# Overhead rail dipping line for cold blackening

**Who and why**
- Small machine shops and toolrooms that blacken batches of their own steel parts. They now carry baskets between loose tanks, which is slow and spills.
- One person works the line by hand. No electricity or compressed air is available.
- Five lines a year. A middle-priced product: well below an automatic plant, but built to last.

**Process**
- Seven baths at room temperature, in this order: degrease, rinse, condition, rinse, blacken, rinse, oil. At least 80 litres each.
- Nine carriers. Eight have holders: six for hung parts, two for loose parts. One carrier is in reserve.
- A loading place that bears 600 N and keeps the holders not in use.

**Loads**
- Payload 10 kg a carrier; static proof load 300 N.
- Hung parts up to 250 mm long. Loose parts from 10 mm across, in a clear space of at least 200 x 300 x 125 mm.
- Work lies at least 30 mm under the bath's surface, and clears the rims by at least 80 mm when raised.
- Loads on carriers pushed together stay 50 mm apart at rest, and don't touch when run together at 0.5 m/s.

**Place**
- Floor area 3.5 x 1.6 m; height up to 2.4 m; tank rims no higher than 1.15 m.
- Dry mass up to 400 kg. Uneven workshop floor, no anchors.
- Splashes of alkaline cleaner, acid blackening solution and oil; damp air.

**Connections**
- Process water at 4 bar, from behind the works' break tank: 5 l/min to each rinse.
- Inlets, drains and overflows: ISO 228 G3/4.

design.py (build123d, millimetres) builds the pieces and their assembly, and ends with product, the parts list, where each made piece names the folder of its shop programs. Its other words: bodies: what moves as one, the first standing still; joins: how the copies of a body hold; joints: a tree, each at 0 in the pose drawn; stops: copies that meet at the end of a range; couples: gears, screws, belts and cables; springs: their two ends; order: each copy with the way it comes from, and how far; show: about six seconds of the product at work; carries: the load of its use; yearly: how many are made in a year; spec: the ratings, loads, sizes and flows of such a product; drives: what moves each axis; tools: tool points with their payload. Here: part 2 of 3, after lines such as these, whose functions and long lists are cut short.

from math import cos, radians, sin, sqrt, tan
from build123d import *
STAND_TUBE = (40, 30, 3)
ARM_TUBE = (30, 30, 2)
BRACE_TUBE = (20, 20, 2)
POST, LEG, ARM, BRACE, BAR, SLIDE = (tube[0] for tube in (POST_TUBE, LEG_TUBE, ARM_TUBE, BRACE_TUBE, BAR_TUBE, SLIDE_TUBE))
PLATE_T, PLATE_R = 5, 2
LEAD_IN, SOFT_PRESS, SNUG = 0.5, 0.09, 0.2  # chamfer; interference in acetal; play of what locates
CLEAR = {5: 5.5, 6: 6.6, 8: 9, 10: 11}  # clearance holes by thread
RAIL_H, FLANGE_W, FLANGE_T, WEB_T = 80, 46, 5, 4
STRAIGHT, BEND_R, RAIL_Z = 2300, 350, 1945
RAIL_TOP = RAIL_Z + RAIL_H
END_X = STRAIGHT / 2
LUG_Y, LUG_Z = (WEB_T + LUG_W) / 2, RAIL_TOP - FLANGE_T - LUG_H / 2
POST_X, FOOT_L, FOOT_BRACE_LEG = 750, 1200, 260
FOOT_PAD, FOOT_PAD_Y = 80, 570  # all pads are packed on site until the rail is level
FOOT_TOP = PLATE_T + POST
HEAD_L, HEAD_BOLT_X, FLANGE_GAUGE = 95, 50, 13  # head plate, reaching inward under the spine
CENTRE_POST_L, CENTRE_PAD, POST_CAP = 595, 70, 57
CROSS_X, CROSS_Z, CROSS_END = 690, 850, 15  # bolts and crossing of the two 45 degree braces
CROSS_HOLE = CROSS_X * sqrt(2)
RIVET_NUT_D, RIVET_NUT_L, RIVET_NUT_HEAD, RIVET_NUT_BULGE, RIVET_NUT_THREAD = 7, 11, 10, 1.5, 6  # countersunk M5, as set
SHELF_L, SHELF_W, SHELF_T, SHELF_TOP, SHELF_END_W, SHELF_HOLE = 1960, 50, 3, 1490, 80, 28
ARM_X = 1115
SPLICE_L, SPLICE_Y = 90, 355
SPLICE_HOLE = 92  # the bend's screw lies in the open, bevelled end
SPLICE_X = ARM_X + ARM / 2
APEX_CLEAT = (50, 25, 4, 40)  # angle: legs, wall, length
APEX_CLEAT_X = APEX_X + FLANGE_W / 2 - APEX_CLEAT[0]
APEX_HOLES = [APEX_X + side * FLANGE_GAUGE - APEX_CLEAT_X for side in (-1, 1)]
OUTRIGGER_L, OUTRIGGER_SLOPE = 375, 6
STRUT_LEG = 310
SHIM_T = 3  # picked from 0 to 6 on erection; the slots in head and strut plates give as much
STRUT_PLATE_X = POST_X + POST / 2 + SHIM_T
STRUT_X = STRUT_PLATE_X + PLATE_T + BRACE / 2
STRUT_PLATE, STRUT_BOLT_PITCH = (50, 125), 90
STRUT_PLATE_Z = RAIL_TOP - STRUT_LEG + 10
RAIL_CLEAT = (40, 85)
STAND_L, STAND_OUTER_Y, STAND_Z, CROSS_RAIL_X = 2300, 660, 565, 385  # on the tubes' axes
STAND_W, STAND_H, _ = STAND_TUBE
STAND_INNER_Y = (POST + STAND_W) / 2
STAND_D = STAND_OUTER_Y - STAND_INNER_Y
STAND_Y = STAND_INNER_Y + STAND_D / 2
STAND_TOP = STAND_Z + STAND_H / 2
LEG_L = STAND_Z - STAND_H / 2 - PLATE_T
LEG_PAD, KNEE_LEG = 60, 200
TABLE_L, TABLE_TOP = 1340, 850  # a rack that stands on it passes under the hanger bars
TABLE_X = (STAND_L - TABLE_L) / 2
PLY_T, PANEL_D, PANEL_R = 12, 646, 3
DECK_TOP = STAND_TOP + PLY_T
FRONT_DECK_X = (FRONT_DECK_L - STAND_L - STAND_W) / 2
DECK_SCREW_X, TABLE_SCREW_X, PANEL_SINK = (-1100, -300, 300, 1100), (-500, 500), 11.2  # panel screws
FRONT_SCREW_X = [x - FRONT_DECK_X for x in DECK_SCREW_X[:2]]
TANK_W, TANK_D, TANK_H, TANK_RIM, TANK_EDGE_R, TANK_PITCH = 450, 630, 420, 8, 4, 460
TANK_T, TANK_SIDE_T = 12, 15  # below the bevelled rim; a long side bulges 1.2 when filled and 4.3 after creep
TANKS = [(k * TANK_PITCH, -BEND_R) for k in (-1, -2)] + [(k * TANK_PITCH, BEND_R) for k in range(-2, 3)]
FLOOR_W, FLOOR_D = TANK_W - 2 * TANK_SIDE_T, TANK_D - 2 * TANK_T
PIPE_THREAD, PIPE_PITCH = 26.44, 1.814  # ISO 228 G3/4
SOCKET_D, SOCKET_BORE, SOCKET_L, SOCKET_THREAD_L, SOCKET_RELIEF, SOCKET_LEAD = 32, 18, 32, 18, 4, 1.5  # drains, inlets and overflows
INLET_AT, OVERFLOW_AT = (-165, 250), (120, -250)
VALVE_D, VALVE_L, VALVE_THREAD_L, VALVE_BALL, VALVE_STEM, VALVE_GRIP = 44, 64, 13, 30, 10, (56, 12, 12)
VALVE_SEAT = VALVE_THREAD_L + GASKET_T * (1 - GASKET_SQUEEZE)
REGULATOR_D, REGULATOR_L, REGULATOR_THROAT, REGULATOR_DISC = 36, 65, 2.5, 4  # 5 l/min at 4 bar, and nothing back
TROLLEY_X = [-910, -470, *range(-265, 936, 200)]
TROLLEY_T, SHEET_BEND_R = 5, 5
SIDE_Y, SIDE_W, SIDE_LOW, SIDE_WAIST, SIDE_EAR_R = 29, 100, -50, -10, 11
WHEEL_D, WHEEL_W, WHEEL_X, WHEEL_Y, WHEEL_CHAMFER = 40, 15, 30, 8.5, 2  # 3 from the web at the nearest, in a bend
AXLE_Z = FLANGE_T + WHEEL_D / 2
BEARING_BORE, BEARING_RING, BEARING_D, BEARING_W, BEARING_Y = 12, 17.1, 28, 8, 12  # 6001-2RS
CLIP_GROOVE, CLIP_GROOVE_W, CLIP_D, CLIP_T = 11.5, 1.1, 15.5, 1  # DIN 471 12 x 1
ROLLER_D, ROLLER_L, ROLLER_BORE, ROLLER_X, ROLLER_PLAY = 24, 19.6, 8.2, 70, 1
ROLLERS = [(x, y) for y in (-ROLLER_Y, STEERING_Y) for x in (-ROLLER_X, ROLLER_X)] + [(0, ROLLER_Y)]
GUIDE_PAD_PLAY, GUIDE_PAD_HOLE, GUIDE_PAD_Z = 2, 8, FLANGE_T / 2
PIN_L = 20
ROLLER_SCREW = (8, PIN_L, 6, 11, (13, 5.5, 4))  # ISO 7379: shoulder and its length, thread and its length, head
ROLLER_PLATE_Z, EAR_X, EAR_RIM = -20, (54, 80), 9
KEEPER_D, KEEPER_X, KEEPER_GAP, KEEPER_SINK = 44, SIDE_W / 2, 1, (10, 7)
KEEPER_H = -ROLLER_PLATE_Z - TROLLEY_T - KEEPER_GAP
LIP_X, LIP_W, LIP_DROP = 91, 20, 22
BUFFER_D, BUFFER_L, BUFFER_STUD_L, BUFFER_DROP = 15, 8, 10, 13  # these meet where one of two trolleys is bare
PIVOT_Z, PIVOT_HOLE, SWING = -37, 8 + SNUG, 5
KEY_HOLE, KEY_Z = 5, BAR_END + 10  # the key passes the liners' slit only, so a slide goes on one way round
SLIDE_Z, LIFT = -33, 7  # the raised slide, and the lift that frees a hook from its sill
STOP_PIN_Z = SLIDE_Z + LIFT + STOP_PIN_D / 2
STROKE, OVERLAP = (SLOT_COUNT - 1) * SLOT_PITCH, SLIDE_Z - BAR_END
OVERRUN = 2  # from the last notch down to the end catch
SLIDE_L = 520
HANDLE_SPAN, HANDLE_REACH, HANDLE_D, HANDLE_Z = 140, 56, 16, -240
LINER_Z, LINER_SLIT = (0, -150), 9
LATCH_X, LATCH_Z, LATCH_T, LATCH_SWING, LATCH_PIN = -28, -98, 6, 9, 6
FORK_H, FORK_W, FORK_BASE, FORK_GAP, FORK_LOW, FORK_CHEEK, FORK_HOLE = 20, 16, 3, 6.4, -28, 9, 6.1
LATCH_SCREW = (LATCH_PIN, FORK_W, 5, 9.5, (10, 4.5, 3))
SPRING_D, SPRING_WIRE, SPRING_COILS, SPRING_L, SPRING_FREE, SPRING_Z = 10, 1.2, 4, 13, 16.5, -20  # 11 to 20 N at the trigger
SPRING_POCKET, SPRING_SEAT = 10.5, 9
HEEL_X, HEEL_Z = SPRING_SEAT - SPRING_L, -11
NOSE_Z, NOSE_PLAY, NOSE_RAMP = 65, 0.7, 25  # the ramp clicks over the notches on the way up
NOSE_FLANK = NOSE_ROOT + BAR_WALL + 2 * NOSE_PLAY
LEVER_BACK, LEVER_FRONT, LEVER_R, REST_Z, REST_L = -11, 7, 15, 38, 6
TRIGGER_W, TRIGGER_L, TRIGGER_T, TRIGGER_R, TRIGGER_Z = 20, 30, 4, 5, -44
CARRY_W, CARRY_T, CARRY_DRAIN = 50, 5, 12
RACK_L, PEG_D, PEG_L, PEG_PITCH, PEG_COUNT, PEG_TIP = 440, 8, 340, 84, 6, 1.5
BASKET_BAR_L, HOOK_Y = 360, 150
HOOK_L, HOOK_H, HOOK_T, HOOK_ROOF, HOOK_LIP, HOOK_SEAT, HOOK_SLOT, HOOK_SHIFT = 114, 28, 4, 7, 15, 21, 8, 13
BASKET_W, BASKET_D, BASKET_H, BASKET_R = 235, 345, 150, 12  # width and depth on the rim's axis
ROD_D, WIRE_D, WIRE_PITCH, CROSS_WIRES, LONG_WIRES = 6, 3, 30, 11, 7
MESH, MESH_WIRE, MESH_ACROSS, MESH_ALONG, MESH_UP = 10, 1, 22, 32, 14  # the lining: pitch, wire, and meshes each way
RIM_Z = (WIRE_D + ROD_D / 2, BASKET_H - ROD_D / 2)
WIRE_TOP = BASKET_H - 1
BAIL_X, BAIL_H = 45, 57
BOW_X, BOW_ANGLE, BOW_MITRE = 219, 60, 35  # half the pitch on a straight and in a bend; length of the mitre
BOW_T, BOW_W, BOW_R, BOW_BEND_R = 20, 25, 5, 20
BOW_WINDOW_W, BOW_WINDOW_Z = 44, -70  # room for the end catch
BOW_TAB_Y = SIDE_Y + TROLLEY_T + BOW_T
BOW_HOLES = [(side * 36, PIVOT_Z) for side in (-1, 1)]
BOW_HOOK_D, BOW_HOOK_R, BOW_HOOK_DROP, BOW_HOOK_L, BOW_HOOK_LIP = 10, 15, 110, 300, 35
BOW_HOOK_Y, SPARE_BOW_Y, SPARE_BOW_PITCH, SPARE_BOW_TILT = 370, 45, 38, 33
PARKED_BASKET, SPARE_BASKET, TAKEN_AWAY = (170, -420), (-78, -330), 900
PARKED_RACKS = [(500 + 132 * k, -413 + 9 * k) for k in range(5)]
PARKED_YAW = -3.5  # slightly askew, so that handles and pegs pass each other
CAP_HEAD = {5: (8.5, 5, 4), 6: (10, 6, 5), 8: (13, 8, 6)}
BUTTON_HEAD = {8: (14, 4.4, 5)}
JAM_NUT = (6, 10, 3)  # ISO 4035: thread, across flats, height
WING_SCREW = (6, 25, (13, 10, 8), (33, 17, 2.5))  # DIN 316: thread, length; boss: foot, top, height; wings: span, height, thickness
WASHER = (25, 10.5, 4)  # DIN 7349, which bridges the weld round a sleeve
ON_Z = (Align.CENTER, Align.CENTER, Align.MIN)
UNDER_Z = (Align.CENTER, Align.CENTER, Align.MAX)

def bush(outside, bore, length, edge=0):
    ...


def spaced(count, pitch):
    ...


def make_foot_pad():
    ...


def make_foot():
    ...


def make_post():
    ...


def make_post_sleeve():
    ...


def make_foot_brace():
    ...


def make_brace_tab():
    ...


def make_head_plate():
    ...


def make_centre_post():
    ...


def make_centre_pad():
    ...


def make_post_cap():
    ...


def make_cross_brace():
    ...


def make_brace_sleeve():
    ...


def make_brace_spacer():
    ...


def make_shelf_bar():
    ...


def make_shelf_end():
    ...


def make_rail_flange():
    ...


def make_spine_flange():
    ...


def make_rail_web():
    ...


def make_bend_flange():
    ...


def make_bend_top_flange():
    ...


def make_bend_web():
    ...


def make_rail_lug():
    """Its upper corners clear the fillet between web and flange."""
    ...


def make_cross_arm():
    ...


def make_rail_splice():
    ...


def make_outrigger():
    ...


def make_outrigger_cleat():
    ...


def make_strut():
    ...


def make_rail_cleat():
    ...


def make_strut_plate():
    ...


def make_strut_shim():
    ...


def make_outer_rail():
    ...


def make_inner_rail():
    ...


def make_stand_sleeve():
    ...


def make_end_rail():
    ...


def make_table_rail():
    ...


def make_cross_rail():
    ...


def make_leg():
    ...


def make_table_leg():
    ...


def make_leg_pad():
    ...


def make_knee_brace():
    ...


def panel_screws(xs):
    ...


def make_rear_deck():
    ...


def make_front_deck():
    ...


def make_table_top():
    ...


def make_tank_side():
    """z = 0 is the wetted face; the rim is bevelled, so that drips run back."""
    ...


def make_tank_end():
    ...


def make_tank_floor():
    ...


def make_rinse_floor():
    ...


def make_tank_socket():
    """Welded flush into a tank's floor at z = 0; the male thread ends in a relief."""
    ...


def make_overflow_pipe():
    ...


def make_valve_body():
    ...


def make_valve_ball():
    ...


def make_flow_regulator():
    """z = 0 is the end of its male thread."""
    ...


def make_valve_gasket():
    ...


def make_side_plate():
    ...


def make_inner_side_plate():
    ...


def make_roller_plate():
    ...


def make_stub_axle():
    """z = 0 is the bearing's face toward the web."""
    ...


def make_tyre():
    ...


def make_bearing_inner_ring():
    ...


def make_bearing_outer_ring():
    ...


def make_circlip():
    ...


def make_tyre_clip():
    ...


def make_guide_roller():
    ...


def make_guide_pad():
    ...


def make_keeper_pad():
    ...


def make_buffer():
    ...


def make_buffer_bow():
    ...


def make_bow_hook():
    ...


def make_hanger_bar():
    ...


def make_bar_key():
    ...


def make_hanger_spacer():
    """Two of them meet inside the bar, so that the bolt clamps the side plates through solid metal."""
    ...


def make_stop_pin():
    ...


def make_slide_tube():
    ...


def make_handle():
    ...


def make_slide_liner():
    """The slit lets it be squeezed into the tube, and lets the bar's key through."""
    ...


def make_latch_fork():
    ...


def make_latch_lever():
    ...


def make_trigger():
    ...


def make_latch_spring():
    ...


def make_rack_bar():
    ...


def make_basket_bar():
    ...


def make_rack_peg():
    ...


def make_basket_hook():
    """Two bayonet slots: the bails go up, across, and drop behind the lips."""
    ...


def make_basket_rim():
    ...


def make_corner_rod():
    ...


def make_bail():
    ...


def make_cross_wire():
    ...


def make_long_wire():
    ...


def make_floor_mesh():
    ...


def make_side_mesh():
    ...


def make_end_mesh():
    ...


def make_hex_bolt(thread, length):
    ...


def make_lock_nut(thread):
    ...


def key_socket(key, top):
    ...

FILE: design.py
def make_cap_screw(thread, length):
    diameter, height, key = CAP_HEAD[thread]
    with BuildPart() as screw:
        Cylinder(diameter / 2, height, align=ON_Z)
        Cylinder(thread / 2, length, align=UNDER_Z)
        extrude(key_socket(key, height), amount=-height / 2, mode=Mode.SUBTRACT)
    return screw.part


def make_button_screw(thread, length):
    diameter, height, key = BUTTON_HEAD[thread]
    with BuildPart() as screw:
        Cylinder(diameter / 2, height, align=ON_Z)
        fillet(screw.edges().sort_by(Axis.Z)[-1], 0.85 * height)
        Cylinder(thread / 2, length, align=UNDER_Z)
        extrude(key_socket(key, height), amount=-height / 2, mode=Mode.SUBTRACT)
    return screw.part


def make_panel_screw():
    with BuildPart() as screw:
        Cone(5 / 2, PANEL_SINK / 2, (PANEL_SINK - 5) / 2, align=UNDER_Z)
        Cylinder(5 / 2, 25, align=UNDER_Z)
        extrude(key_socket(3, 0), amount=-2, mode=Mode.SUBTRACT)
    return screw.part


def make_shoulder_screw(shoulder, length, thread, thread_length, head):
    diameter, height, key = head
    with BuildPart() as screw:
        Cylinder(diameter / 2, height, align=ON_Z)
        Cylinder(shoulder / 2, length, align=UNDER_Z)
        Cylinder(thread / 2, length + thread_length, align=UNDER_Z)
        extrude(key_socket(key, height), amount=-height / 2, mode=Mode.SUBTRACT)
    return screw.part


def make_wing_screw():
    thread, length, (foot, top, boss), (span, height, wing) = WING_SCREW
    with BuildPart() as screw:
        with BuildSketch(Plane.XZ) as wings:
            half = [(top / 2, 0), (span / 2, boss), (span / 2, height), (foot / 2, height), (thread / 2, boss)]
            Polygon(*half, *[(-x, z) for x, z in reversed(half)], align=None)
            fillet(wings.vertices().group_by(Axis.Y)[-1], boss / 2)
        extrude(amount=wing / 2, both=True)
        Cone(foot / 2, top / 2, boss, align=ON_Z)
        Cylinder(thread / 2, length, align=UNDER_Z)
    return screw.part


def make_jam_nut():
    thread, flats, height = JAM_NUT
    with BuildPart() as nut:
        with BuildSketch():
            RegularPolygon(flats / 2, 6, major_radius=False)
        extrude(amount=height)
        Hole(thread / 2)
    return nut.part


def make_rivet_nut():
    with BuildPart() as nut:
        Cylinder(RIVET_NUT_D / 2, RIVET_NUT_L, align=UNDER_Z)
        Cone(RIVET_NUT_D / 2, RIVET_NUT_HEAD / 2, (RIVET_NUT_HEAD - RIVET_NUT_D) / 2, align=UNDER_Z)
        with Locations((0, 0, -STAND_TUBE[2])):
            Cylinder(RIVET_NUT_HEAD / 2, RIVET_NUT_BULGE, align=UNDER_Z)
        CounterBoreHole(5 / 2, CLEAR[5] / 2, RIVET_NUT_L - RIVET_NUT_THREAD)
    return nut.part


def make_washer():
    return bush(*WASHER)


# ---------------------------------------------------------------- places
X, Y, Z = Vector(1, 0, 0), Vector(0, 1, 0), Vector(0, 0, 1)


def pointing(origin, z_dir, x_dir=None):
    return Plane(origin, x_dir=x_dir, z_dir=z_dir).location


def in_corner(corner, one_way, other_way, leg):
    """The place of a brace across the corner between two members."""
    return pointing(Vector(corner) + (one_way + other_way) * leg / 2, -one_way - other_way, other_way - one_way)


def each(frames, *places):
    return [frame * place for frame in frames for place in places]


def placed(piece, places):
    return [piece.moved(place) for place in places]


ENDS = [Rot(0, 0, 180), Rot(0, 0, 0)]  # left, right: drawn for the right end
STANDS = [Rot(0, 0, 0), Rot(0, 0, 180)]  # front, rear: drawn for the front
POSTS = [Pos(x, 0, 0) for x in (-POST_X, POST_X)]
BEAMS = [Pos(0, y, RAIL_Z) for y in (-BEND_R, BEND_R, 0)]  # front, rear, spine
BRACE_BOLTS = [pointing((side * CROSS_X, -PLATE_T / 2 - (BRACE if side != level else 0), CROSS_Z + level * CROSS_X), -Y)
               for side in (-1, 1) for level in (-1, 1)]
CROSSING_BOLT = pointing((0, -PLATE_T / 2 - BRACE, CROSS_Z), -Y)
HEAD_SCREWS = each(ENDS, *[pointing((POST_X - HEAD_BOLT_X, y, RAIL_Z - PLATE_T), -Z, X) for y in (-FLANGE_GAUGE, FLANGE_GAUGE)])
STRUT_BOLTS = each(ENDS, *[pointing((STRUT_PLATE_X + PLATE_T, 0, STRUT_PLATE_Z + z), X) for z in spaced(2, STRUT_BOLT_PITCH)])
STRUT_GRIP = PLATE_T + SHIM_T + POST
LUGS = each(ENDS, *[pointing((END_X, y + side, LUG_Z), -X, -Y) for y in (-BEND_R, BEND_R) for side in (-LUG_Y, LUG_Y)])  # z runs along the straight
SPLICE_SCREWS = each(ENDS, *[Pos(SPLICE_X + SPLICE_HOLE, y, RAIL_TOP) for y in (-SPLICE_Y, SPLICE_Y)])
APEX_SCREWS = each(ENDS, *[Pos(APEX_CLEAT_X + x, 0, RAIL_TOP) * Rot(0, 0, 90) for x in APEX_HOLES])
STAND_BOLTS = [pointing((x, 0, STAND_Z), -Y) for x in (-POST_X, POST_X, 0)]
STAND_GRIP = POST / 2 + STAND_W
ARM_R = 2 * ARM_TUBE[2]  # the outrigger lies on the cross arm's rounded edge
OUTRIGGER_END_Z = (RAIL_TOP + ARM - ARM_R + (ARM_R + ARM / 2) / cos(radians(OUTRIGGER_SLOPE))
                   - (APEX_CLEAT_X - SPLICE_X + ARM_R) * tan(radians(OUTRIGGER_SLOPE)))
TABLE = Pos(TABLE_X, -STAND_Y, TABLE_TOP - PLY_T - STAND_H / 2)
PANELS = [Pos(FRONT_DECK_X, -STAND_Y, DECK_TOP), Pos(0, STAND_Y, DECK_TOP), Pos(TABLE_X, -STAND_Y, TABLE_TOP)]
PANEL_SCREWS = [top * Pos(*at) for top, xs in zip(PANELS, (FRONT_SCREW_X, DECK_SCREW_X, TABLE_SCREW_X)) for at in panel_screws(xs)]
SHELF_NUTS = each(POSTS, pointing((0, POST / 2, SHELF_TOP - SHELF_HOLE), Y))
CROSS_BRACES = [pointing((0, side * (PLATE_T + BRACE) / 2, CROSS_Z), -Y * side, X + Z * side) for side in (-1, 1)]
LEGS = [Pos(x, -STAND_OUTER_Y, 0) for x in spaced(3, STAND_L / 2)]
KNEES = [in_corner(leg.position + Z * (PLATE_T + LEG_L) + way * LEG / 2, -Z, way, KNEE_LEG)
         for leg, ways in zip(LEGS, ((X, Y), (-X, X), (-X, Y))) for way in ways]
BATHS = [Pos(x, y, DECK_TOP) for x, y in TANKS]
PIPES = [*[bath * Pos(0, 0, TANK_T) * Rot(0, 0, 180 * (bath.position.Y > 0)) for bath in BATHS],  # seven drains, then three inlets
         *each(BATHS[1::2], Pos(*INLET_AT, TANK_T) * Rot(0, 0, -90))]
VALVES = each(PIPES, Pos(0, 0, VALVE_THREAD_L - SOCKET_L - SOCKET_THREAD_L - VALVE_L / 2))
INLET_VALVES, OVERFLOWS = VALVES[len(TANKS):], each(BATHS[1::2], Pos(*OVERFLOW_AT, TANK_T))
REGULATORS = each(INLET_VALVES, Pos(0, 0, VALVE_THREAD_L - VALVE_L / 2))
TROLLEYS = [Pos(x, -BEND_R, RAIL_Z) for x in TROLLEY_X]
WHEELS = each(TROLLEYS, *[pointing((x, 0, AXLE_Z), side, X) for side in (-Y, Y) for x in (-WHEEL_X, WHEEL_X)])
ROLLER_FEET = each(TROLLEYS, *[Pos(x, y, ROLLER_PLATE_Z + TROLLEY_T) for x, y in ROLLERS])
KEEPERS = each(TROLLEYS, *[Pos(x, 0, ROLLER_PLATE_Z + TROLLEY_T) for x in (-KEEPER_X, KEEPER_X)])
BUFFERS = each(TROLLEYS, *[pointing(way * LIP_X + Z * (ROLLER_PLATE_Z - BUFFER_DROP), way) for way in (-X, X)])
HANGERS = each(TROLLEYS, Pos(0, 0, PIVOT_Z))
CARRY_Z = -SLIDE_L - CARRY_T
BAIL_Z = BASKET_H + BAIL_H
SLIDES = [*each(HANGERS[:2], Pos(0, 0, SLIDE_Z)),
          Pos(*PARKED_BASKET, TABLE_TOP + BAIL_Z + ROD_D / 2 + HOOK_ROOF - CARRY_Z),
          *[Pos(x, y, TABLE_TOP - CARRY_Z) * Rot(0, 0, PARKED_YAW) for x, y in PARKED_RACKS]]
CARRIERS, HUNG, PARKED = range(1, len(TROLLEYS) + 1), [1, 2], range(3, len(SLIDES) + 1)
BASKET_SLIDES, RACK_SLIDES = [1, 3], [2, 4, 5, 6, 7, 8]
HOLDERS = [SLIDES[n - 1] * Pos(0, 0, CARRY_Z) for n in BASKET_SLIDES]
RACKS = [SLIDES[n - 1] * Pos(0, 0, CARRY_Z) for n in RACK_SLIDES]
LATCHES = [at * side * Pos(LATCH_X, 0, LATCH_Z) for side in (Rot(0, 0, 0), Rot(0, 0, -90)) for at in SLIDES]  # the latches, then the end catches
TRIGGERS = each(LATCHES[:len(SLIDES)], pointing((LEVER_BACK, 0, TRIGGER_Z), -X, Y))
BASKETS = [HOLDERS[0] * Pos(0, 0, ROD_D / 2 - HOOK_SEAT - BAIL_Z), Pos(*PARKED_BASKET, TABLE_TOP), Pos(*SPARE_BASKET, TABLE_TOP)]
CORNER_INSET = BASKET_R * (2 - sqrt(2))
BOW_HOOK = Pos(-CROSS_RAIL_X, BOW_HOOK_Y, STAND_Z - STAND_H / 2)
SPARE_BOWS = each([BOW_HOOK * Pos(0, SPARE_BOW_Y + k * SPARE_BOW_PITCH, BOW_HOOK_D / 2 - BOW_HOOK_DROP) for k in range(len(PARKED))],
                  Rot(0, 0, 180) * Rot(-SPARE_BOW_TILT, 0, 0) * Pos(0, -BOW_TAB_Y, -BOW_WINDOW_Z))
BOW_SCREWS = [TROLLEYS[n - 1] * pointing((x, BOW_TAB_Y if n in HUNG else BOW_TAB_Y - BOW_T, z), Y, X) for n in CARRIERS for x, z in BOW_HOLES]

if __name__ == "__main__":
    nut_m8, nut_m10, screw_m8 = make_lock_nut(8), make_lock_nut(10), make_cap_screw(8, 20)
    end_rail, cross_rail, rail_flange = make_end_rail(), make_cross_rail(), make_rail_flange()
    assembly = Compound(children=[
        *placed(make_foot_pad(), each(POSTS, Pos(0, -FOOT_PAD_Y, 0), Pos(0, FOOT_PAD_Y, 0))),  # Foot pad
        *placed(make_foot(), each(POSTS, Pos(0, 0, FOOT_TOP - POST / 2) * Rot(0, 0, 90))),  # Foot
        *placed(make_post(), each(POSTS, Pos(0, 0, FOOT_TOP))),  # Post
        *placed(make_foot_brace(), each(POSTS, *[in_corner(way * POST / 2 + Z * FOOT_TOP, Z, way, FOOT_BRACE_LEG) for way in (-Y, Y)])),  # Foot brace
        *placed(make_brace_tab(), each(ENDS, *[pointing((POST_X - POST / 2, -PLATE_T / 2, CROSS_Z + z), Y, -X) for z in (-CROSS_X, CROSS_X)])),  # Brace tab
        *placed(make_head_plate(), each(ENDS, Pos(POST_X, 0, RAIL_Z - PLATE_T))),  # Head plate
        Pos(0, 0, 0) * make_centre_pad(),  # Centre pad-1
        Pos(0, 0, PLATE_T) * make_centre_post(),  # Centre post-1
        Pos(0, 0, PLATE_T + CENTRE_POST_L) * make_post_cap(),  # Post cap-1
        *placed(make_post_sleeve(), each(STRUT_BOLTS, Pos(0, 0, -STRUT_GRIP)) + each(STAND_BOLTS, Pos(0, 0, -POST / 2))),  # Post sleeve
        *placed(make_cross_brace(), CROSS_BRACES),  # Cross brace
        *placed(make_brace_sleeve(), each(CROSS_BRACES, *[Pos(x, 0, BRACE_TUBE[2] - BRACE / 2) for x in spaced(3, CROSS_HOLE)])),  # Brace sleeve
        pointing((0, -PLATE_T / 2, CROSS_Z), Y) * make_brace_spacer(),  # Brace spacer-1
        *placed(make_hex_bolt(8, 40), BRACE_BOLTS),  # Brace bolt
        CROSSING_BOLT * make_hex_bolt(8, 55),  # Crossing bolt-1
        *placed(nut_m8, [*each(BRACE_BOLTS, pointing(-Z * (BRACE + PLATE_T), -Z)), CROSSING_BOLT * pointing(-Z * (2 * BRACE + PLATE_T), -Z)]),  # Brace nut
        pointing((0, POST / 2, SHELF_TOP), Y, X) * make_shelf_bar(),  # Shelf bar-1
        *placed(make_shelf_end(), [pointing((x, POST / 2, SHELF_TOP), X, -Z) for x in (-SHELF_L / 2 - SHELF_T, SHELF_L / 2)]),  # Shelf end
        *placed(make_cap_screw(5, 16), each(SHELF_NUTS, Pos(0, 0, SHELF_T))),  # Shelf screw

        *placed(make_rail_web(), each(BEAMS, Pos(0, 0, FLANGE_T))),  # Rail web
        *placed(rail_flange, each(BEAMS, Pos(0, 0, RAIL_H - FLANGE_T))),  # Rail flange
        *placed(rail_flange, BEAMS[:2]),  # Rail flange
        BEAMS[2] * make_spine_flange(),  # Spine flange-1
        *placed(make_cross_arm(), [Pos(x, 0, RAIL_TOP + ARM / 2) * Rot(0, 0, 90) for x in (-ARM_X, ARM_X, 0)]),  # Cross arm
        *placed(make_rail_splice(), each(ENDS, *[Pos(SPLICE_X + SPLICE_L / 2, y, RAIL_TOP + ARM / 2) for y in (-SPLICE_Y, SPLICE_Y)])),  # Rail splice
        *placed(make_outrigger(), each(ENDS, Pos(APEX_CLEAT_X, 0, OUTRIGGER_END_Z) * Rot(0, OUTRIGGER_SLOPE, 0) * Pos(-OUTRIGGER_L / 2, 0, 0))),  # Outrigger
        *placed(make_outrigger_cleat(), each(ENDS, Pos(APEX_CLEAT_X, 0, RAIL_TOP) * Rot(0, 0, -90))),  # Outrigger cleat
        *placed(make_rail_cleat(), each(ENDS, *[Pos(STRUT_X, y, RAIL_TOP) for y in spaced(2, 2 * BEND_R + FLANGE_W - RAIL_CLEAT[1])])),  # Rail cleat
        *placed(make_strut(), each(ENDS, *[in_corner((STRUT_X, 0, RAIL_TOP), -Z, way, STRUT_LEG) for way in (-Y, Y)])),  # Strut
        *placed(make_strut_plate(), each(ENDS, pointing((STRUT_PLATE_X, 0, STRUT_PLATE_Z), X, Y))),  # Strut plate
        *placed(make_strut_shim(), each(ENDS, pointing((STRUT_PLATE_X, 0, STRUT_PLATE_Z), -X, Y))),  # Strut shim
        *placed(make_bend_flange(), each(ENDS, Pos(END_X, 0, RAIL_Z))),  # Bend flange
        *placed(make_bend_web(), each(ENDS, Pos(END_X, 0, RAIL_Z + FLANGE_T))),  # Bend web
        *placed(make_bend_top_flange(), each(ENDS, Pos(END_X, 0, RAIL_TOP - FLANGE_T))),  # Bend top flange
        *placed(make_rail_lug(), LUGS + each(LUGS, Pos(0, 0, -PLATE_T))),  # Rail lug
        *placed(make_cap_screw(6, 20), each(LUGS, Pos(0, 0, PLATE_T))),  # Lug screw
        *placed(make_lock_nut(6), each(LUGS, pointing(-Z * PLATE_T, -Z))),  # Lug nut
        *placed(screw_m8, HEAD_SCREWS),  # Head screw
        *placed(nut_m8, each(HEAD_SCREWS, pointing(-Z * (PLATE_T + FLANGE_T), -Z, X))),  # Head nut
        *placed(make_hex_bolt(10, 90), STRUT_BOLTS),  # Strut bolt
        *placed(nut_m10, each(STRUT_BOLTS, pointing(-Z * STRUT_GRIP, -Z))),  # Strut nut
        *placed(screw_m8, each(SPLICE_SCREWS, Pos(0, 0, ARM_TUBE[2])) + each(APEX_SCREWS, Pos(0, 0, APEX_CLEAT[2]))),  # Bend screw
        *placed(nut_m8, each(SPLICE_SCREWS + APEX_SCREWS, pointing(-Z * FLANGE_T, -Z, X))),  # Bend nut

        *placed(make_outer_rail(), each(STANDS, Pos(0, -STAND_OUTER_Y, STAND_Z))),  # Outer rail
        *placed(make_inner_rail(), each(STANDS, Pos(0, -STAND_INNER_Y, STAND_Z) * Rot(0, 0, 180))),  # Inner rail
        *placed(make_stand_sleeve(), each(STAND_BOLTS, Pos(0, 0, POST / 2)) + each(STAND_BOLTS, Pos(0, 0, -STAND_GRIP))),  # Stand sleeve
        *placed(end_rail, each(each(STANDS, Pos(0, -STAND_Y, STAND_Z)), *each(ENDS, Pos(STAND_L / 2, 0, 0) * Rot(0, 0, 90)))),  # End rail
        *placed(end_rail, each([TABLE], *each(ENDS, Pos(TABLE_L / 2, 0, 0) * Rot(0, 0, 90)))),  # End rail
        *placed(cross_rail, each(STANDS, *[Pos(x, -STAND_Y, STAND_Z) * Rot(0, 0, 90) for x in (-CROSS_RAIL_X, CROSS_RAIL_X)])),  # Cross rail
        TABLE * Rot(0, 0, 90) * cross_rail,  # Cross rail-5
        *placed(make_table_rail(), each([TABLE], *each(STANDS, Pos(0, -STAND_D / 2, 0)))),  # Table rail
        *placed(make_table_leg(), [Pos(TABLE_X + x, y, STAND_TOP) for y in (-STAND_OUTER_Y, -STAND_INNER_Y) for x in spaced(2, TABLE_L)]),  # Table leg
        *placed(make_leg(), each(each(STANDS, *LEGS), Pos(0, 0, PLATE_T))),  # Leg
        *placed(make_leg_pad(), each(STANDS, *LEGS)),  # Leg pad
        *placed(make_knee_brace(), each(STANDS, *KNEES)),  # Knee brace
        *placed(make_hex_bolt(10, 160), each(STAND_BOLTS, Pos(0, 0, STAND_GRIP + WASHER[2]))),  # Stand bolt
        *placed(make_washer(), each(STAND_BOLTS, Pos(0, 0, STAND_GRIP), pointing(-Z * STAND_GRIP, -Z))),  # Washer
        *placed(nut_m10, each(STAND_BOLTS, pointing(-Z * (STAND_GRIP + WASHER[2]), -Z))),  # Stand nut
        PANELS[0] * make_front_deck(),  # Front deck-1
        PANELS[1] * make_rear_deck(),  # Rear deck-1
        PANELS[2] * make_table_top(),  # Table top-1
        *placed(make_rivet_nut(), each(PANEL_SCREWS, Pos(0, 0, -PLY_T)) + SHELF_NUTS),  # Rivet nut
        *placed(make_panel_screw(), PANEL_SCREWS),  # Panel screw

        *placed(make_tank_floor(), each(BATHS[::2], Pos(0, 0, TANK_T))),  # Tank floor
        *placed(make_rinse_floor(), each(BATHS[1::2], Pos(0, 0, TANK_T))),  # Rinse floor
        *placed(make_tank_side(), each(BATHS, *each(ENDS, pointing((FLOOR_W / 2, 0, TANK_H / 2), -X, -Y)))),  # Tank side
        *placed(make_tank_end(), each(BATHS, *each(STANDS, pointing((0, -FLOOR_D / 2, TANK_H / 2), Y, -X)))),  # Tank end
        *placed(make_tank_socket(), each(PIPES + OVERFLOWS, Rot(180, 0, 0))),  # Tank socket
        *placed(make_overflow_pipe(), OVERFLOWS),  # Overflow pipe
        *placed(make_valve_body(), VALVES),  # Valve body
        *placed(make_valve_ball(), each(VALVES, Rot(0, 90, 0))),  # Valve ball
        *placed(make_valve_gasket(), each(VALVES + each(INLET_VALVES, Rot(180, 0, 0)), Pos(0, 0, VALVE_L / 2 - VALVE_SEAT))),  # Valve gasket
        *placed(make_flow_regulator(), REGULATORS),  # Flow regulator

        *placed(make_side_plate(), each(TROLLEYS, pointing(-Y * SIDE_Y, -Y, X))),  # Side plate
        *placed(make_inner_side_plate(), each(TROLLEYS, pointing(Y * SIDE_Y, Y, -X))),  # Inner side plate
        *placed(make_roller_plate(), each(TROLLEYS, Pos(0, 0, ROLLER_PLATE_Z))),  # Roller plate
        *placed(make_stub_axle(), each(WHEELS, Pos(0, 0, BEARING_Y))),  # Stub axle
        *placed(make_bearing_inner_ring(), each(WHEELS, Pos(0, 0, BEARING_Y))),  # Bearing inner ring
        *placed(make_bearing_outer_ring(), each(WHEELS, Pos(0, 0, BEARING_Y))),  # Bearing outer ring
        *placed(make_circlip(), each(WHEELS, Pos(0, 0, BEARING_Y - CLIP_T))),  # Circlip
        *placed(make_tyre(), each(WHEELS, Pos(0, 0, WHEEL_Y))),  # Tyre
        *placed(make_tyre_clip(), each(WHEELS, Pos(0, 0, BEARING_Y + BEARING_W))),  # Tyre clip
        *placed(make_button_screw(8, 16), each(WHEELS, Pos(0, 0, SIDE_Y + TROLLEY_T))),  # Axle screw
        *placed(make_guide_roller(), each(ROLLER_FEET, Pos(0, 0, (PIN_L - ROLLER_L) / 2))),  # Guide roller
        *placed(make_shoulder_screw(*ROLLER_SCREW), each(ROLLER_FEET, Pos(0, 0, PIN_L))),  # Roller screw
        *placed(make_jam_nut(), each(ROLLER_FEET, pointing(-Z * TROLLEY_T, -Z, X))),  # Roller nut
        *placed(make_guide_pad(), each(TROLLEYS, pointing((0, -SIDE_Y, GUIDE_PAD_Z), Y))),  # Guide pad
        *placed(make_keeper_pad(), KEEPERS),  # Keeper pad
        *placed(make_cap_screw(5, 12), each(KEEPERS, Pos(0, 0, KEEPER_H - KEEPER_SINK[1]))),  # Keeper screw
        *placed(make_buffer(), BUFFERS),  # Buffer
        *placed(make_lock_nut(4), each(BUFFERS, pointing(-Z * TROLLEY_T, -Z))),  # Buffer nut
        *placed(make_hex_bolt(8, 80), each(HANGERS, pointing(-Y * (SIDE_Y + TROLLEY_T), -Y, X))),  # Pivot bolt

        *placed(nut_m8, each(HANGERS, pointing(Y * (SIDE_Y + TROLLEY_T), Y, X))),  # Pivot nut
        *placed(make_hanger_bar(), HANGERS),  # Hanger bar
        *placed(make_hanger_spacer(), each(HANGERS, *[pointing((0, 0, 0), side) for side in (-Y, Y)])),  # Hanger spacer
        *placed(make_stop_pin(), each(HANGERS, pointing((0, -SLIDE / 2, STOP_PIN_Z), Y, Z))),  # Stop pin
        *placed(make_bar_key(), each(HANGERS, pointing((BAR / 2, 0, KEY_Z), X))),  # Bar key
        *placed(make_buffer_bow(), TROLLEYS[:len(HUNG)] + SPARE_BOWS),  # Buffer bow
        *placed(make_wing_screw(), BOW_SCREWS),  # Bow screw
        BOW_HOOK * make_bow_hook(),  # Bow hook-1

        *placed(make_slide_tube(), SLIDES),  # Slide tube
        *placed(make_handle(), each(SLIDES, *[pointing(way * SLIDE / 2 + Z * HANDLE_Z, way, Z) for way in (-X, X)])),  # Handle
        *placed(make_slide_liner(), each(SLIDES, *[Pos(0, 0, z) for z in LINER_Z])),  # Slide liner
        *placed(make_latch_fork(), LATCHES),  # Latch fork
        *placed(make_latch_lever(), LATCHES),  # Latch lever
        *placed(make_trigger(), TRIGGERS),  # Trigger
        *placed(make_latch_spring(), each(LATCHES, pointing((HEEL_X, 0, SPRING_Z), X))),  # Latch spring
        *placed(make_shoulder_screw(*LATCH_SCREW), each(LATCHES, pointing(-Y * FORK_W / 2, -Y))),  # Latch screw
        *placed(make_lock_nut(5), each(LATCHES, pointing(Y * FORK_W / 2, Y))),  # Latch nut
        *placed(make_rack_bar(), each(RACKS, Rot(0, 0, 90))),  # Rack bar
        *placed(make_rack_peg(), each(RACKS, *[pointing((0, y, CARRY_T + PEG_D / 2), X, Z) for y in spaced(PEG_COUNT, PEG_PITCH)])),  # Rack peg
        *placed(make_basket_bar(), each(HOLDERS, Rot(0, 0, 90))),  # Basket bar
        *placed(make_basket_hook(), each(HOLDERS, *[pointing((0, y + HOOK_T / 2, 0), -Y, X) for y in (-HOOK_Y, HOOK_Y)])),  # Basket hook
        *placed(make_basket_rim(), each(BASKETS, *[Pos(0, 0, z) for z in RIM_Z])),  # Basket rim
        *placed(make_corner_rod(), each(BASKETS, *[Pos(x, y, WIRE_D + ROD_D) for x in spaced(2, BASKET_W - CORNER_INSET) for y in spaced(2, BASKET_D - CORNER_INSET)])),  # Corner rod
        *placed(make_bail(), each(BASKETS, *[pointing((x, 0, BASKET_H), Z, Y) for x in (-BAIL_X, BAIL_X)])),  # Bail
        *placed(make_cross_wire(), each(BASKETS, *[pointing((0, y, WIRE_TOP), -Z, X) for y in spaced(CROSS_WIRES, WIRE_PITCH)])),  # Cross wire
        *placed(make_long_wire(), each(BASKETS, *[pointing((x, 0, WIRE_TOP), -Z, Y) for x in spaced(LONG_WIRES, WIRE_PITCH)])),  # Long wire
        *placed(make_floor_mesh(), each(BASKETS, Pos(0, 0, 2 * WIRE_D))),  # Floor mesh
        *placed(make_side_mesh(), each(BASKETS, *each(ENDS, pointing(((BASKET_W - ROD_D) / 2, 0, sum(RIM_Z) / 2), -X, Y)))),  # Side mesh
        *placed(make_end_mesh(), each(BASKETS, *each(STANDS, pointing((0, (ROD_D - BASKET_D) / 2 + WIRE_D, sum(RIM_Z) / 2 + WIRE_D), Y, X)))),  # End mesh
    ])


# ---------------------------------------------------------------- what the pieces are
BLACK, ZINC, STAINLESS, TANK_GREY, WHITE = "#2a2a2e paint", "zinc steel", "stainless steel", "#a3a8b2 plastic", "#dcdde0 plastic"
FRAME_PIECES = ["Foot pad", "Foot", "Post", "Foot brace", "Brace tab", "Head plate", "Centre pad", "Centre post", "Post cap",
                "Cross brace", "Brace spacer", "Rail web", "Rail flange", "Spine flange", "Cross arm", "Rail splice", "Outrigger",
                "Outrigger cleat", "Rail cleat", "Strut", "Strut plate", "Bend flange", "Bend web", "Bend top flange", "Outer rail",
                "Inner rail", "End rail", "Cross rail", "Table rail", "Table leg", "Leg", "Leg pad", "Knee brace", "Post sleeve", "Stand sleeve",
                "Rail lug", "Strut shim"]
WETTED_PIECES = ["Slide tube", "Handle", "Latch fork", "Latch lever", "Trigger", "Rack bar", "Rack peg", "Basket bar", "Basket hook",
                 "Basket rim", "Corner rod", "Bail", "Cross wire", "Long wire"]
FRAME_FASTENERS = {"Brace bolt": "ISO4017 M8x40", "Crossing bolt": "ISO4017 M8x55", "Strut bolt": "ISO4017 M10x90", "Stand bolt": "ISO4017 M10x160",
                   "Head screw": "ISO4762 M8x20", "Bend screw": "ISO4762 M8x20", "Shelf screw": "ISO4762 M5x16", "Washer": "DIN 7349 heavy washer 10.5",
                   "Lug screw": "ISO4762 M6x20", "Lug nut": "ISO7040 M6",
                   **dict.fromkeys(("Stand nut", "Strut nut"), "ISO7040 M10"), **dict.fromkeys(("Brace nut", "Head nut", "Bend nut"), "ISO7040 M8")}
STAINLESS_FASTENERS = {"Panel screw": "ISO10642 M5x25", "Pivot bolt": "ISO4017 M8x80", "Pivot nut": "ISO7040 M8", "Roller nut": "ISO4035 M6",
                       "Latch nut": "ISO7040 M5", "Buffer nut": "ISO10511 M4",
                       "Axle screw": "ISO7380 M8x16", "Keeper screw": "ISO4762 M5x12"}  # these two are set with medium threadlocker
VALVE = "PP ball valve G3/4 female, FKM seals, PN10"


def made(names, material, finish):
    return {name: {"folder": name.lower().replace(" ", "_"), "material": material, "finish": finish} for name in names}


def thread(male, diameter, pitch, start, end):
    return {"male": male, "d": diameter, "pitch": pitch, "from": [0, 0, start], "to": [0, 0, end]}


pieces = {
    **made(FRAME_PIECES, "mild steel S235", BLACK),
    **made(["Shelf bar", "Shelf end"], "mild steel S235", ZINC),
    **made(["Front deck", "Rear deck", "Table top"], "plywood", "oak"),
    **made(["Tank floor", "Rinse floor", "Tank side", "Tank end", "Tank socket", "Overflow pipe"], "PP", TANK_GREY),
    **made(["Side plate", "Inner side plate", "Roller plate", "Stub axle", "Hanger bar", "Hanger spacer", "Latch spring", "Brace sleeve"],
           "stainless steel 304", STAINLESS),
    **made(WETTED_PIECES, "stainless steel 316", STAINLESS),
    **made(["Tyre", "Guide roller", "Guide pad", "Bar key"], "acetal (POM)", WHITE),
    **made(["Keeper pad"], "HDPE", WHITE),  # the glide grade UHMW-PE (PE 1000)
    **made(["Slide liner"], "HDPE", WHITE),
    **made(["Buffer bow"], "PP", WHITE),
    **made(["Bow hook"], "mild steel S235", BLACK),
    **{name: {"bought": standard, "finish": "blackened steel"} for name, standard in FRAME_FASTENERS.items()},
    **{name: {"bought": standard, "material": "stainless steel 316", "finish": STAINLESS} for name, standard in STAINLESS_FASTENERS.items()},
    **{name: {"bought": "BEARING 6001", "finish": STAINLESS} for name in ("Bearing inner ring", "Bearing outer ring")},
    "Circlip": {"bought": "circlip DIN 471 12 x 1", "material": "stainless spring steel 301", "finish": STAINLESS, "flexible": True},
    "Tyre clip": {"bought": "circlip DIN 472 28 x 1.2", "material": "stainless spring steel 301", "finish": STAINLESS, "flexible": True},
    "Stop pin": {"bought": "spring pin ISO 8752 5 x 35", "material": "stainless spring steel 301", "finish": STAINLESS},
    "Roller screw": {"bought": "shoulder screw ISO 7379 8 x 20, M6", "material": "stainless steel 304", "finish": STAINLESS,
                     "threads": [thread(True, 6, 1, -PIN_L, -PIN_L - ROLLER_SCREW[3])]},
    "Latch screw": {"bought": "shoulder screw ISO 7379 6 x 16, M5", "material": "stainless steel 316", "finish": STAINLESS,
                    "threads": [thread(True, 5, 0.8, -FORK_W, -FORK_W - LATCH_SCREW[3])]},
    "Bow screw": {"bought": "wing screw DIN 316 M6 x 25", "material": "stainless steel 316", "finish": STAINLESS,
                  "threads": [thread(True, WING_SCREW[0], 1, 0, -WING_SCREW[1])]},
    "Rivet nut": {"bought": "countersunk blind rivet nut M5", "material": "stainless steel 304", "finish": STAINLESS, "set": True,
                  "threads": [thread(False, 5, 0.8, RIVET_NUT_THREAD - RIVET_NUT_L, -RIVET_NUT_L)]},
    "Valve gasket": {"bought": "flat gasket G3/4, 24 x 18 x 2", "material": "rubber FKM", "finish": "black rubber"},
    "Buffer": {"bought": "rubber buffer 15 x 8 with M4 stud", "material": "rubber NBR", "finish": "grey rubber", "grams": 4,
               "threads": [thread(True, 4, 0.7, 0, -BUFFER_STUD_L)]},
    "Valve body": {"bought": VALVE, "material": "PP", "finish": TANK_GREY, "grams": 70,
                   "threads": [thread(False, PIPE_THREAD, PIPE_PITCH, way * VALVE_L / 2, way * (VALVE_L / 2 - VALVE_SEAT)) for way in (1, -1)]},
    "Valve ball": {"bought": VALVE, "material": "PP", "finish": "black plastic", "grams": 20},
    "Flow regulator": {"bought": "PP flow regulator 5 l/min with double check valve, G3/4 male and female, PN10", "material": "PP",
                       "finish": TANK_GREY, "grams": 50,
                       "threads": [thread(True, PIPE_THREAD, PIPE_PITCH, 0, -SOCKET_THREAD_L),
                                   thread(False, PIPE_THREAD, PIPE_PITCH, -REGULATOR_L, VALVE_SEAT - REGULATOR_L)]},
    **{name: {"bought": f"welded wire mesh {MESH} x {MESH} x {MESH_WIRE}, {columns} by {rows} meshes off the roll",
              "material": "stainless steel 316", "finish": STAINLESS}
       for name, columns, rows in (("Floor mesh", MESH_ACROSS, MESH_ALONG), ("Side mesh", MESH_ALONG, MESH_UP), ("End mesh", MESH_ACROSS, MESH_UP))},
}
pieces["Tank socket"]["threads"] = [thread(True, PIPE_THREAD, PIPE_PITCH, SOCKET_L + SOCKET_RELIEF, SOCKET_L + SOCKET_THREAD_L)]

# ---------------------------------------------------------------- how they are joined, move and go together
bodies, joins, joints, stops, couples, springs = {"frame": []}, [], [], [], [], []


def some(piece, count, unit=1):
    """The copies of a piece that belong to one unit, where every unit has so many."""
    return [f"{piece}-{(unit - 1) * count + k + 1}" for k in range(count)]


def put(copies, way=None, travel=100):
    step = {"put": [copies] if isinstance(copies, str) else copies}
    return step if way is None else {**step, "from": list(way), "travel": travel}


def put_along(copy, *moves):
    return {"put": [copy], "path": [list(move) for move in moves]}


def weld_on(copies, way, *onto, travel=100):
    """The step that brings copies up to those that they are welded to."""
    step = put(copies, way, travel)
    joins.extend([copy, other, "weld"] for copy in step["put"] for other in onto)
    return step


def rivet_nuts(first, count, tube, way):
    """They are set in the coated weldment."""
    nuts = [f"Rivet nut-{first + k}" for k in range(count)]
    joins.extend([nut, tube, "stake"] for nut in nuts)
    return put(nuts, way, 20)


def group(name, *steps):
    return {"group": name, "steps": list(steps)}


def hinge(name, on, copies, place, **more):
    """A body that turns about the z axis of a place."""
    bodies[name] = copies
    joints.append({"name": name, "type": "hinge", "on": on, "moves": name, "at": list(place.position), "axis": list(place.z_axis.direction), **more})


def copies_of(steps):
    return [copy for step in steps for copy in (copies_of(step["steps"]) if "group" in step else step["put"]) if copy[0] != "@"]


def post_frame(n, inward):
    """MAG welded, like all the black steel."""
    foot, post = f"Foot-{n}", f"Post-{n}"
    return group(f"post {n}", put(foot), weld_on(some("Foot pad", 2, n), -Z, foot), weld_on(post, Z, foot),
                 *[weld_on(brace, way + Z, foot, post) for brace, way in zip(some("Foot brace", 2, n), (-Y, Y))],
                 weld_on(some("Brace tab", 2, n), inward, post), weld_on(f"Head plate-{n}", Z, post),
                 weld_on(some("Post sleeve", 2, n), inward, post), weld_on(f"Post sleeve-{4 + n}", Y, post),
                 rivet_nuts(len(PANEL_SCREWS) + n, 1, post, Y))


def rail_lugs(joint, way, web, flange):
    """They are bolted to their mates and tacked while the running faces are clamped flush, so the joint goes back that way."""
    return weld_on(some("Rail lug", 2, joint), way, web, flange)


def top_frame():
    """The beams are welded in a jig that centres the web, back-step on alternate sides, and are then straightened to 1 mm a metre."""
    lugs = {1: ((2, -X), (3, X)), 2: ((1, -X), (4, X)), 3: ()}
    steps = [group(f"beam {n}", put(f"Rail web-{n}"), weld_on(f"Rail flange-{n}", Z, f"Rail web-{n}"), weld_on(lower, -Z, f"Rail web-{n}"),
                   *[rail_lugs(joint, out, f"Rail web-{n}", f"Rail flange-{n}") for joint, out in lugs[n]])
             for n, lower in enumerate(("Rail flange-4", "Rail flange-5", "Spine flange-1"), 1)]
    tops = some("Rail flange", 3)
    steps += [put("@beam 3"), weld_on(some("Cross arm", 3), Z, *tops), put("@beam 1", -Z), put("@beam 2", -Z)]
    for n, out, flanges in ((1, -X, tops[1::-1]), (2, X, tops[:2])):
        for splice, cleat, strut, flange in zip(some("Rail splice", 2, n), some("Rail cleat", 2, n), some("Strut", 2, n), flanges):
            steps += [weld_on(splice, Z, f"Cross arm-{n}", flange), weld_on(cleat, Z, flange), weld_on(strut, -Z, cleat, travel=400)]
        steps += [weld_on(f"Strut plate-{n}", -Z, *some("Strut", 2, n)), weld_on(f"Outrigger-{n}", Z, f"Cross arm-{n}"),
                  weld_on(f"Outrigger cleat-{n}", out, f"Outrigger-{n}")]
    return group("top frame", *steps)


def bend_steps(n, out):
    web, top = f"Bend web-{n}", f"Bend top flange-{n}"
    return [group(f"bend {n}", put(web), weld_on(f"Bend flange-{n}", -Z, web), weld_on(top, Z, web),
                  *[rail_lugs(2 * n + k, -out, web, top) for k in (3, 4)]),
            put_along(f"@bend {n}", -Z * 120, out * 400),
            *[put_along(copy, along, Z.cross(out) * side, Z * 100) for piece, along in (("Lug screw", -out * 75), ("Lug nut", out * 15))
              for copy, side in zip(some(piece, 4, n), (-60, 60) * 2)],
            put(some("Bend screw", 2, n) + some("Bend screw", 2, n + 2), Z),
            *[put(nut, -Z, 20) for nut in some("Bend nut", 2, n) + some("Bend nut", 2, n + 2)]]


def stand(n, inward):
    outer, inner, ends, legs = f"Outer rail-{n}", f"Inner rail-{n}", some("End rail", 2, n), some("Leg", 3, n)
    steps = [put(outer), weld_on(ends + some("Cross rail", 2, n), inward, outer, inner), put(inner, inward),
             weld_on(some("Stand sleeve", 3, n), inward, inner)]
    for k, (leg, pad, rails) in enumerate(zip(legs, some("Leg pad", 3, n), ((outer, ends[0]), (outer, outer), (outer, ends[1])))):
        steps += [weld_on(leg, -Z, *dict.fromkeys(rails)), weld_on(pad, -Z, leg)]
        steps += [weld_on(knee, -(STANDS[n - 1] * place).z_axis.direction, leg, rail)
                  for knee, rail, place in zip(some("Knee brace", 6, n)[2 * k:], rails, KNEES[2 * k:])]
    if n == 1:
        steps += [weld_on(some("Table leg", 2, k), Z, rail, f"Table rail-{k}") for k, rail in ((1, outer), (2, inner))]
        steps += [put(some("Table rail", 2), Z), weld_on([*some("End rail", 2, 3), "Cross rail-5"], Z, *some("Table rail", 2))]
        steps += [rivet_nuts(first, 2, rail, Z) for first, rail in ((1, outer), (3, inner), (13, "Table rail-1"), (15, "Table rail-2"))]
    else:
        steps += [weld_on("Bow hook-1", -Z, "Cross rail-4"), rivet_nuts(5, 4, inner, Z), rivet_nuts(9, 4, outer, Z)]
    return group(f"stand {n}", *steps)


def valve_steps(n):
    """Screwed on until its gasket is squeezed; the socket is welded in with the lever facing the right way."""
    valve = [f"Valve body-{n}", f"Valve ball-{n}"]
    hinge(f"valve {n}", "frame", valve[1:], VALVES[n - 1] * Rot(90, 0, 0), range=[0, 90], holds_by=valve)
    return [put(f"Valve gasket-{n}", -Z, 40), put(valve, -Z, 40)]


def tank_steps(n):
    """Hot-air welded with PP rod, inside and out. Every second tank is a rinse, fed from below and running over its standpipe.
    Inlets take the works' process water, behind its break tank; drains and overflows are piped to its effluent plant."""
    rinse = 0 if n % 2 else n // 2
    floor = f"Rinse floor-{rinse}" if rinse else f"Tank floor-{(n + 1) // 2}"
    pipes, fittings = [weld_on(f"Tank socket-{n}", Z, floor)], valve_steps(n)
    if rinse:
        inlet, overflow = len(TANKS) + rinse, f"Tank socket-{len(PIPES) + rinse}"
        pipes += [weld_on([f"Tank socket-{inlet}", overflow], Z, floor), weld_on(f"Overflow pipe-{rinse}", Z, overflow)]
        fittings += [*valve_steps(inlet), put(f"Valve gasket-{len(VALVES) + rinse}", -Z, 40), put(f"Flow regulator-{rinse}", -Z, 40)]
    ends = some("Tank end", 2, n)
    deck, out = ("Front deck-1", -Y) if TANKS[n - 1][1] < 0 else ("Rear deck-1", Y)
    joins.append([floor, deck, "rests"])
    return [group(f"tank {n}", put(floor), *pipes, weld_on(ends, Z, floor),
                  *[weld_on(side, way, floor, *ends) for side, way in zip(some("Tank side", 2, n), (-X, X))]),
            put_along(f"@tank {n}", Z * 80, out * 700), *fittings]


def trolley_steps(n):
    """The body is TIG welded before wheels and rollers go on."""
    trolley, plate, bar = f"trolley {n}", f"Roller plate-{n}", f"Hanger bar-{n}"
    steps = [put(plate), weld_on(f"Side plate-{n}", -Y, plate), weld_on(f"Inner side plate-{n}", Y, plate),
             put_along(f"Guide pad-{n}", Y * 10, Z * 60), put(some("Keeper pad", 2, n), Z, 60), put(some("Keeper screw", 2, n), Z, 60)]
    for k, out in enumerate((-Y, -Y, Y, Y), 4 * n - 3):
        axle, inner, outer, tyre = (f"{piece}-{k}" for piece in ("Stub axle", "Bearing inner ring", "Bearing outer ring", "Tyre"))
        clip, tyre_clip = f"Circlip-{k}", f"Tyre clip-{k}"
        joins.extend([[inner, axle, "press"], [outer, tyre, "press"], [clip, axle, "snap"], [tyre_clip, tyre, "snap"]])
        steps += [group(f"wheel {k}", put(tyre), put([inner, outer], out, 20), put(tyre_clip, out, 10), put(axle, out, 25), put(clip, -out, 10)),
                  put(f"@wheel {k}", Z, 50), put(f"Axle screw-{k}", out, 20)]
        hinge(f"wheel {k}", trolley, [tyre, outer], WHEELS[k - 1] * Pos(0, 0, BEARING_Y + BEARING_W / 2))
        couples.append({"follows": f"wheel {k}", "drive": f"travel {n}.slide", "between": [tyre, "Rail flange-4"], "friction": True})
    rollers = some("Guide roller", len(ROLLERS), n)
    for k, roller in enumerate(rollers, len(ROLLERS) * (n - 1)):
        hinge(f"roller {k + 1}", trolley, [roller], ROLLER_FEET[k] * Pos(0, 0, PIN_L / 2))
    for buffer, nut, way in zip(some("Buffer", 2, n), some("Buffer nut", 2, n), (-X, X)):
        steps += [put(buffer, way, 20), put(nut, -way, 20)]
    *end_nuts, middle_nut = some("Roller nut", len(ROLLERS), n)
    steps += [put(rollers, Z, 60), put(some("Roller screw", len(ROLLERS), n), Z, 60), put(end_nuts, -Z, 40), put_along(middle_nut, -Z * 6.2, Y * 30),
              group(f"bar {n}", put(bar), put(f"Stop pin-{n}", -Y, 40), put(f"Bar key-{n}", X, 20),
                    *[put(spacer, way, 30) for spacer, way in zip(some("Hanger spacer", 2, n), (-Y, Y))]),
              put(f"@bar {n}", -Z, 60), put(f"Pivot bolt-{n}", -Y), put(f"Pivot nut-{n}", Y, 30)]
    joins.extend([[f"Stop pin-{n}", bar, "press"], [f"Bar key-{n}", bar, "press"], [f"Guide pad-{n}", f"Side plate-{n}", "press"]])
    # The bar also leans across the rail, rocking on one wall or the other; only its swing along the rail has a fixed axis
    hinge(f"swing {n}", trolley, [bar, f"Stop pin-{n}", f"Bar key-{n}"], HANGERS[n - 1] * Rot(-90, 0, 0), range=[-SWING, SWING], slack=True)
    stops.extend({"joint": f"swing {n}", "at": angle, "between": [bar, plate]} for angle in (-SWING, SWING))
    moving = {copy for body in bodies.values() for copy in body}
    bodies[trolley] = [copy for copy in copies_of(steps) if copy not in moving]
    return [group(trolley, *steps), put(f"@{trolley}", X, END_X + 150 - TROLLEY_X[n - 1])]


def bow_steps(n):
    """A trolley with a slide has its bow; a bare one keeps the two wing screws."""
    bow = [put_along(f"Buffer bow-{n}", Y * 30, -Z * 160, -X * 1400)] if n in HUNG else []
    steps = [*bow, put(some("Bow screw", 2, n), Y, 30)]
    bodies[f"trolley {n}"] += copies_of(steps)
    return steps


def hook_steps(name, n, k, *trigger, **more):
    """Lever k, with its spring and pivot, on slide n. It rests on the tube when shut, and its tail when open."""
    lever, spring, place = f"Latch lever-{k}", f"Latch spring-{k}", LATCHES[k - 1]
    out, across = -place.x_axis.direction, place.y_axis.direction
    hinge(name, f"slide {n}", [lever, *trigger], place * Rot(90, 0, 0), range=[0, LATCH_SWING], **more)
    stops.extend({"joint": name, "at": angle, "between": [lever, f"Slide tube-{n}"]} for angle in (0, LATCH_SWING))
    seat, heel = (list((place * Pos(x, 0, SPRING_Z)).position) for x in (SPRING_SEAT, HEEL_X))
    springs.append({"copy": spring, "from": [f"slide {n}", seat], "to": [name, heel]})
    sill = (place * Pos(NOSE_FLANK - NOSE_PLAY, 0, NOSE_Z)).position  # it is hooked in first, then swung onto its spring
    swing_in = {**put_along(f"@{name}" if trigger else lever, Z * (LIFT - SNUG), out * 60), "turn": {"at": list(sill), "axis": list(across), "angle": LATCH_SWING / 2}}
    fitting = [group(name, put(lever), weld_on(*trigger, out, lever)), swing_in] if trigger else [swing_in]
    return [put(spring, out, 30), *fitting, put(f"Latch screw-{k}", -across, 40), put(f"Latch nut-{k}", across, 30)]


def slide(n):
    """TIG welded and passivated before liners and hooks go in."""
    tube, liners, catch = f"Slide tube-{n}", some("Slide liner", 2, n), len(SLIDES) + n
    right, back = SLIDES[n - 1].x_axis.direction, SLIDES[n - 1].y_axis.direction
    steps = [put(tube), weld_on(f"Latch fork-{n}", -right, tube), weld_on(f"Latch fork-{catch}", back, tube),
             *[weld_on(handle, way, tube) for handle, way in zip(some("Handle", 2, n), (-right, right))]]
    if n in RACK_SLIDES:
        k = RACK_SLIDES.index(n) + 1
        steps += [weld_on(f"Rack bar-{k}", -Z, tube), weld_on(some("Rack peg", PEG_COUNT, k), Z, f"Rack bar-{k}")]
    else:
        k = BASKET_SLIDES.index(n) + 1
        steps += [weld_on(f"Basket bar-{k}", -Z, tube), weld_on(some("Basket hook", 2, k), -Z, f"Basket bar-{k}")]
    steps += [put(liners[1], Z, 230), put(liners[0], Z)]
    joins.extend([liner, tube, "snap"] for liner in liners)
    body = f"slide {n}"
    hooks = [*hook_steps(f"latch {n}", n, n, f"Trigger-{n}", **({"after": {f"dip {n}": LIFT}} if n in HUNG else {})),
             *hook_steps(f"end catch {n}", n, catch)]
    bodies[body] = [copy for copy in copies_of(steps + hooks) if copy not in bodies[f"latch {n}"] + bodies[f"end catch {n}"]]
    return [group(body, *steps), put(f"@{body}", -Z, OVERLAP + 20), *hooks] if n in HUNG else group(body, *steps, *hooks)


def basket(n):
    """Wires and lining are resistance welded; rims, corner rods and bails are TIG welded."""
    # The floor's wires are welded at every crossing too; only their welds to the rims are listed
    low, top = some("Basket rim", 2, n)
    cross, long = some("Cross wire", CROSS_WIRES, n), some("Long wire", LONG_WIRES, n)
    return group(f"basket {n}", put(low), weld_on(some("Corner rod", 4, n), Z, low, top), put(top, Z),
                 weld_on(cross, -Z, low, top, travel=200), weld_on(long, Z, top, travel=200),
                 weld_on([f"Floor mesh-{n}", *some("End mesh", 2, n)], Z, *long[::3], travel=200),
                 weld_on(some("Side mesh", 2, n), Z, low, top, travel=200), weld_on(some("Bail", 2, n), Z, top))


def nearer_bend(n):
    return 1 if TROLLEY_X[n - 1] > 0 else -1


def travel(n):
    """The trolley rolls along a straight, and at either end of it turns about the bend's centre onto the other straight."""
    # The lap is endless and has no stop; the range is the straights and the nearer bend
    # The other carriers have gone round to the rear straight. An empty bar passes over what is parked; a hung load needs the table cleared.
    x, side = TROLLEY_X[n - 1], nearer_bend(n)
    clear = {f"travel {k}.turn": nearer_bend(k) * 180 for k in CARRIERS if k != n}
    if n in HUNG:
        clear |= {f"parked {k}": TAKEN_AWAY for k in PARKED}
        clear |= {f"travel {k}.slide": 2 * BOW_X for k in HUNG if k < n}  # the loaded carrier ahead has moved on by a bow's length
    return {"name": f"travel {n}", "type": "turn-slide", "on": "frame", "moves": f"trolley {n}", "at": [x, 0, RAIL_Z], "axis": list(X), "about": list(Z),
            "range": {"slide": [-END_X - x, END_X - x], "turn": sorted([0, side * 180])}, "after": {f"travel {n}.slide": side * END_X - x, **clear}}


def dip(n):
    """By hand, with the trigger pressed. The latch takes any of the notches, and the end catch stops the slide just below the last.
    To change a rack, it is lifted off the catch over the table, both hooks are pressed, and it is set down clear of the bar."""
    bottom = -STROKE - OVERRUN
    stops.extend([{"joint": f"dip {n}", "at": LIFT, "between": [f"Slide tube-{n}", f"Stop pin-{n}"]},
                  {"joint": f"dip {n}", "at": bottom, "between": [f"Latch lever-{len(SLIDES) + n}", f"Hanger bar-{n}"]}])
    return {"name": f"dip {n}", "type": "slide", "on": f"swing {n}", "moves": f"slide {n}", "at": list(SLIDES[n - 1].position), "axis": list(Z),
            "range": [bottom, LIFT], "after": {f"latch {n}": LATCH_SWING}, "holds_by": [f"Latch lever-{n}", f"Hanger bar-{n}"]}


def parked(n):
    """A spare slide stands on the table: the basket is drawn off to the front, the racks one by one to the right."""
    way = SLIDES[n - 1].x_axis.direction if n in RACK_SLIDES else -Y
    return {"name": f"parked {n}", "type": "slide", "on": "frame", "moves": f"slide {n}", "at": list(SLIDES[n - 1].position), "axis": list(way),
            "range": [0, TAKEN_AWAY], "loose": True, "after": {f"parked {k}": TAKEN_AWAY for k in PARKED if k > n}}


def both(joint, value, seconds):
    return {"move": {f"{joint} {n}": value for n in HUNG}, "seconds": seconds}


def to_notch(start, end):
    """Lift, press the trigger, run the slide, let go, and settle in the slot."""
    return [both("dip", start + LIFT, 0.05), both("latch", LATCH_SWING, 0.1), both("dip", end + LIFT, 0.9), both("latch", 0, 0.1), both("dip", end, 0.1)]


hanging_basket, parked_basket = basket(1), basket(2)
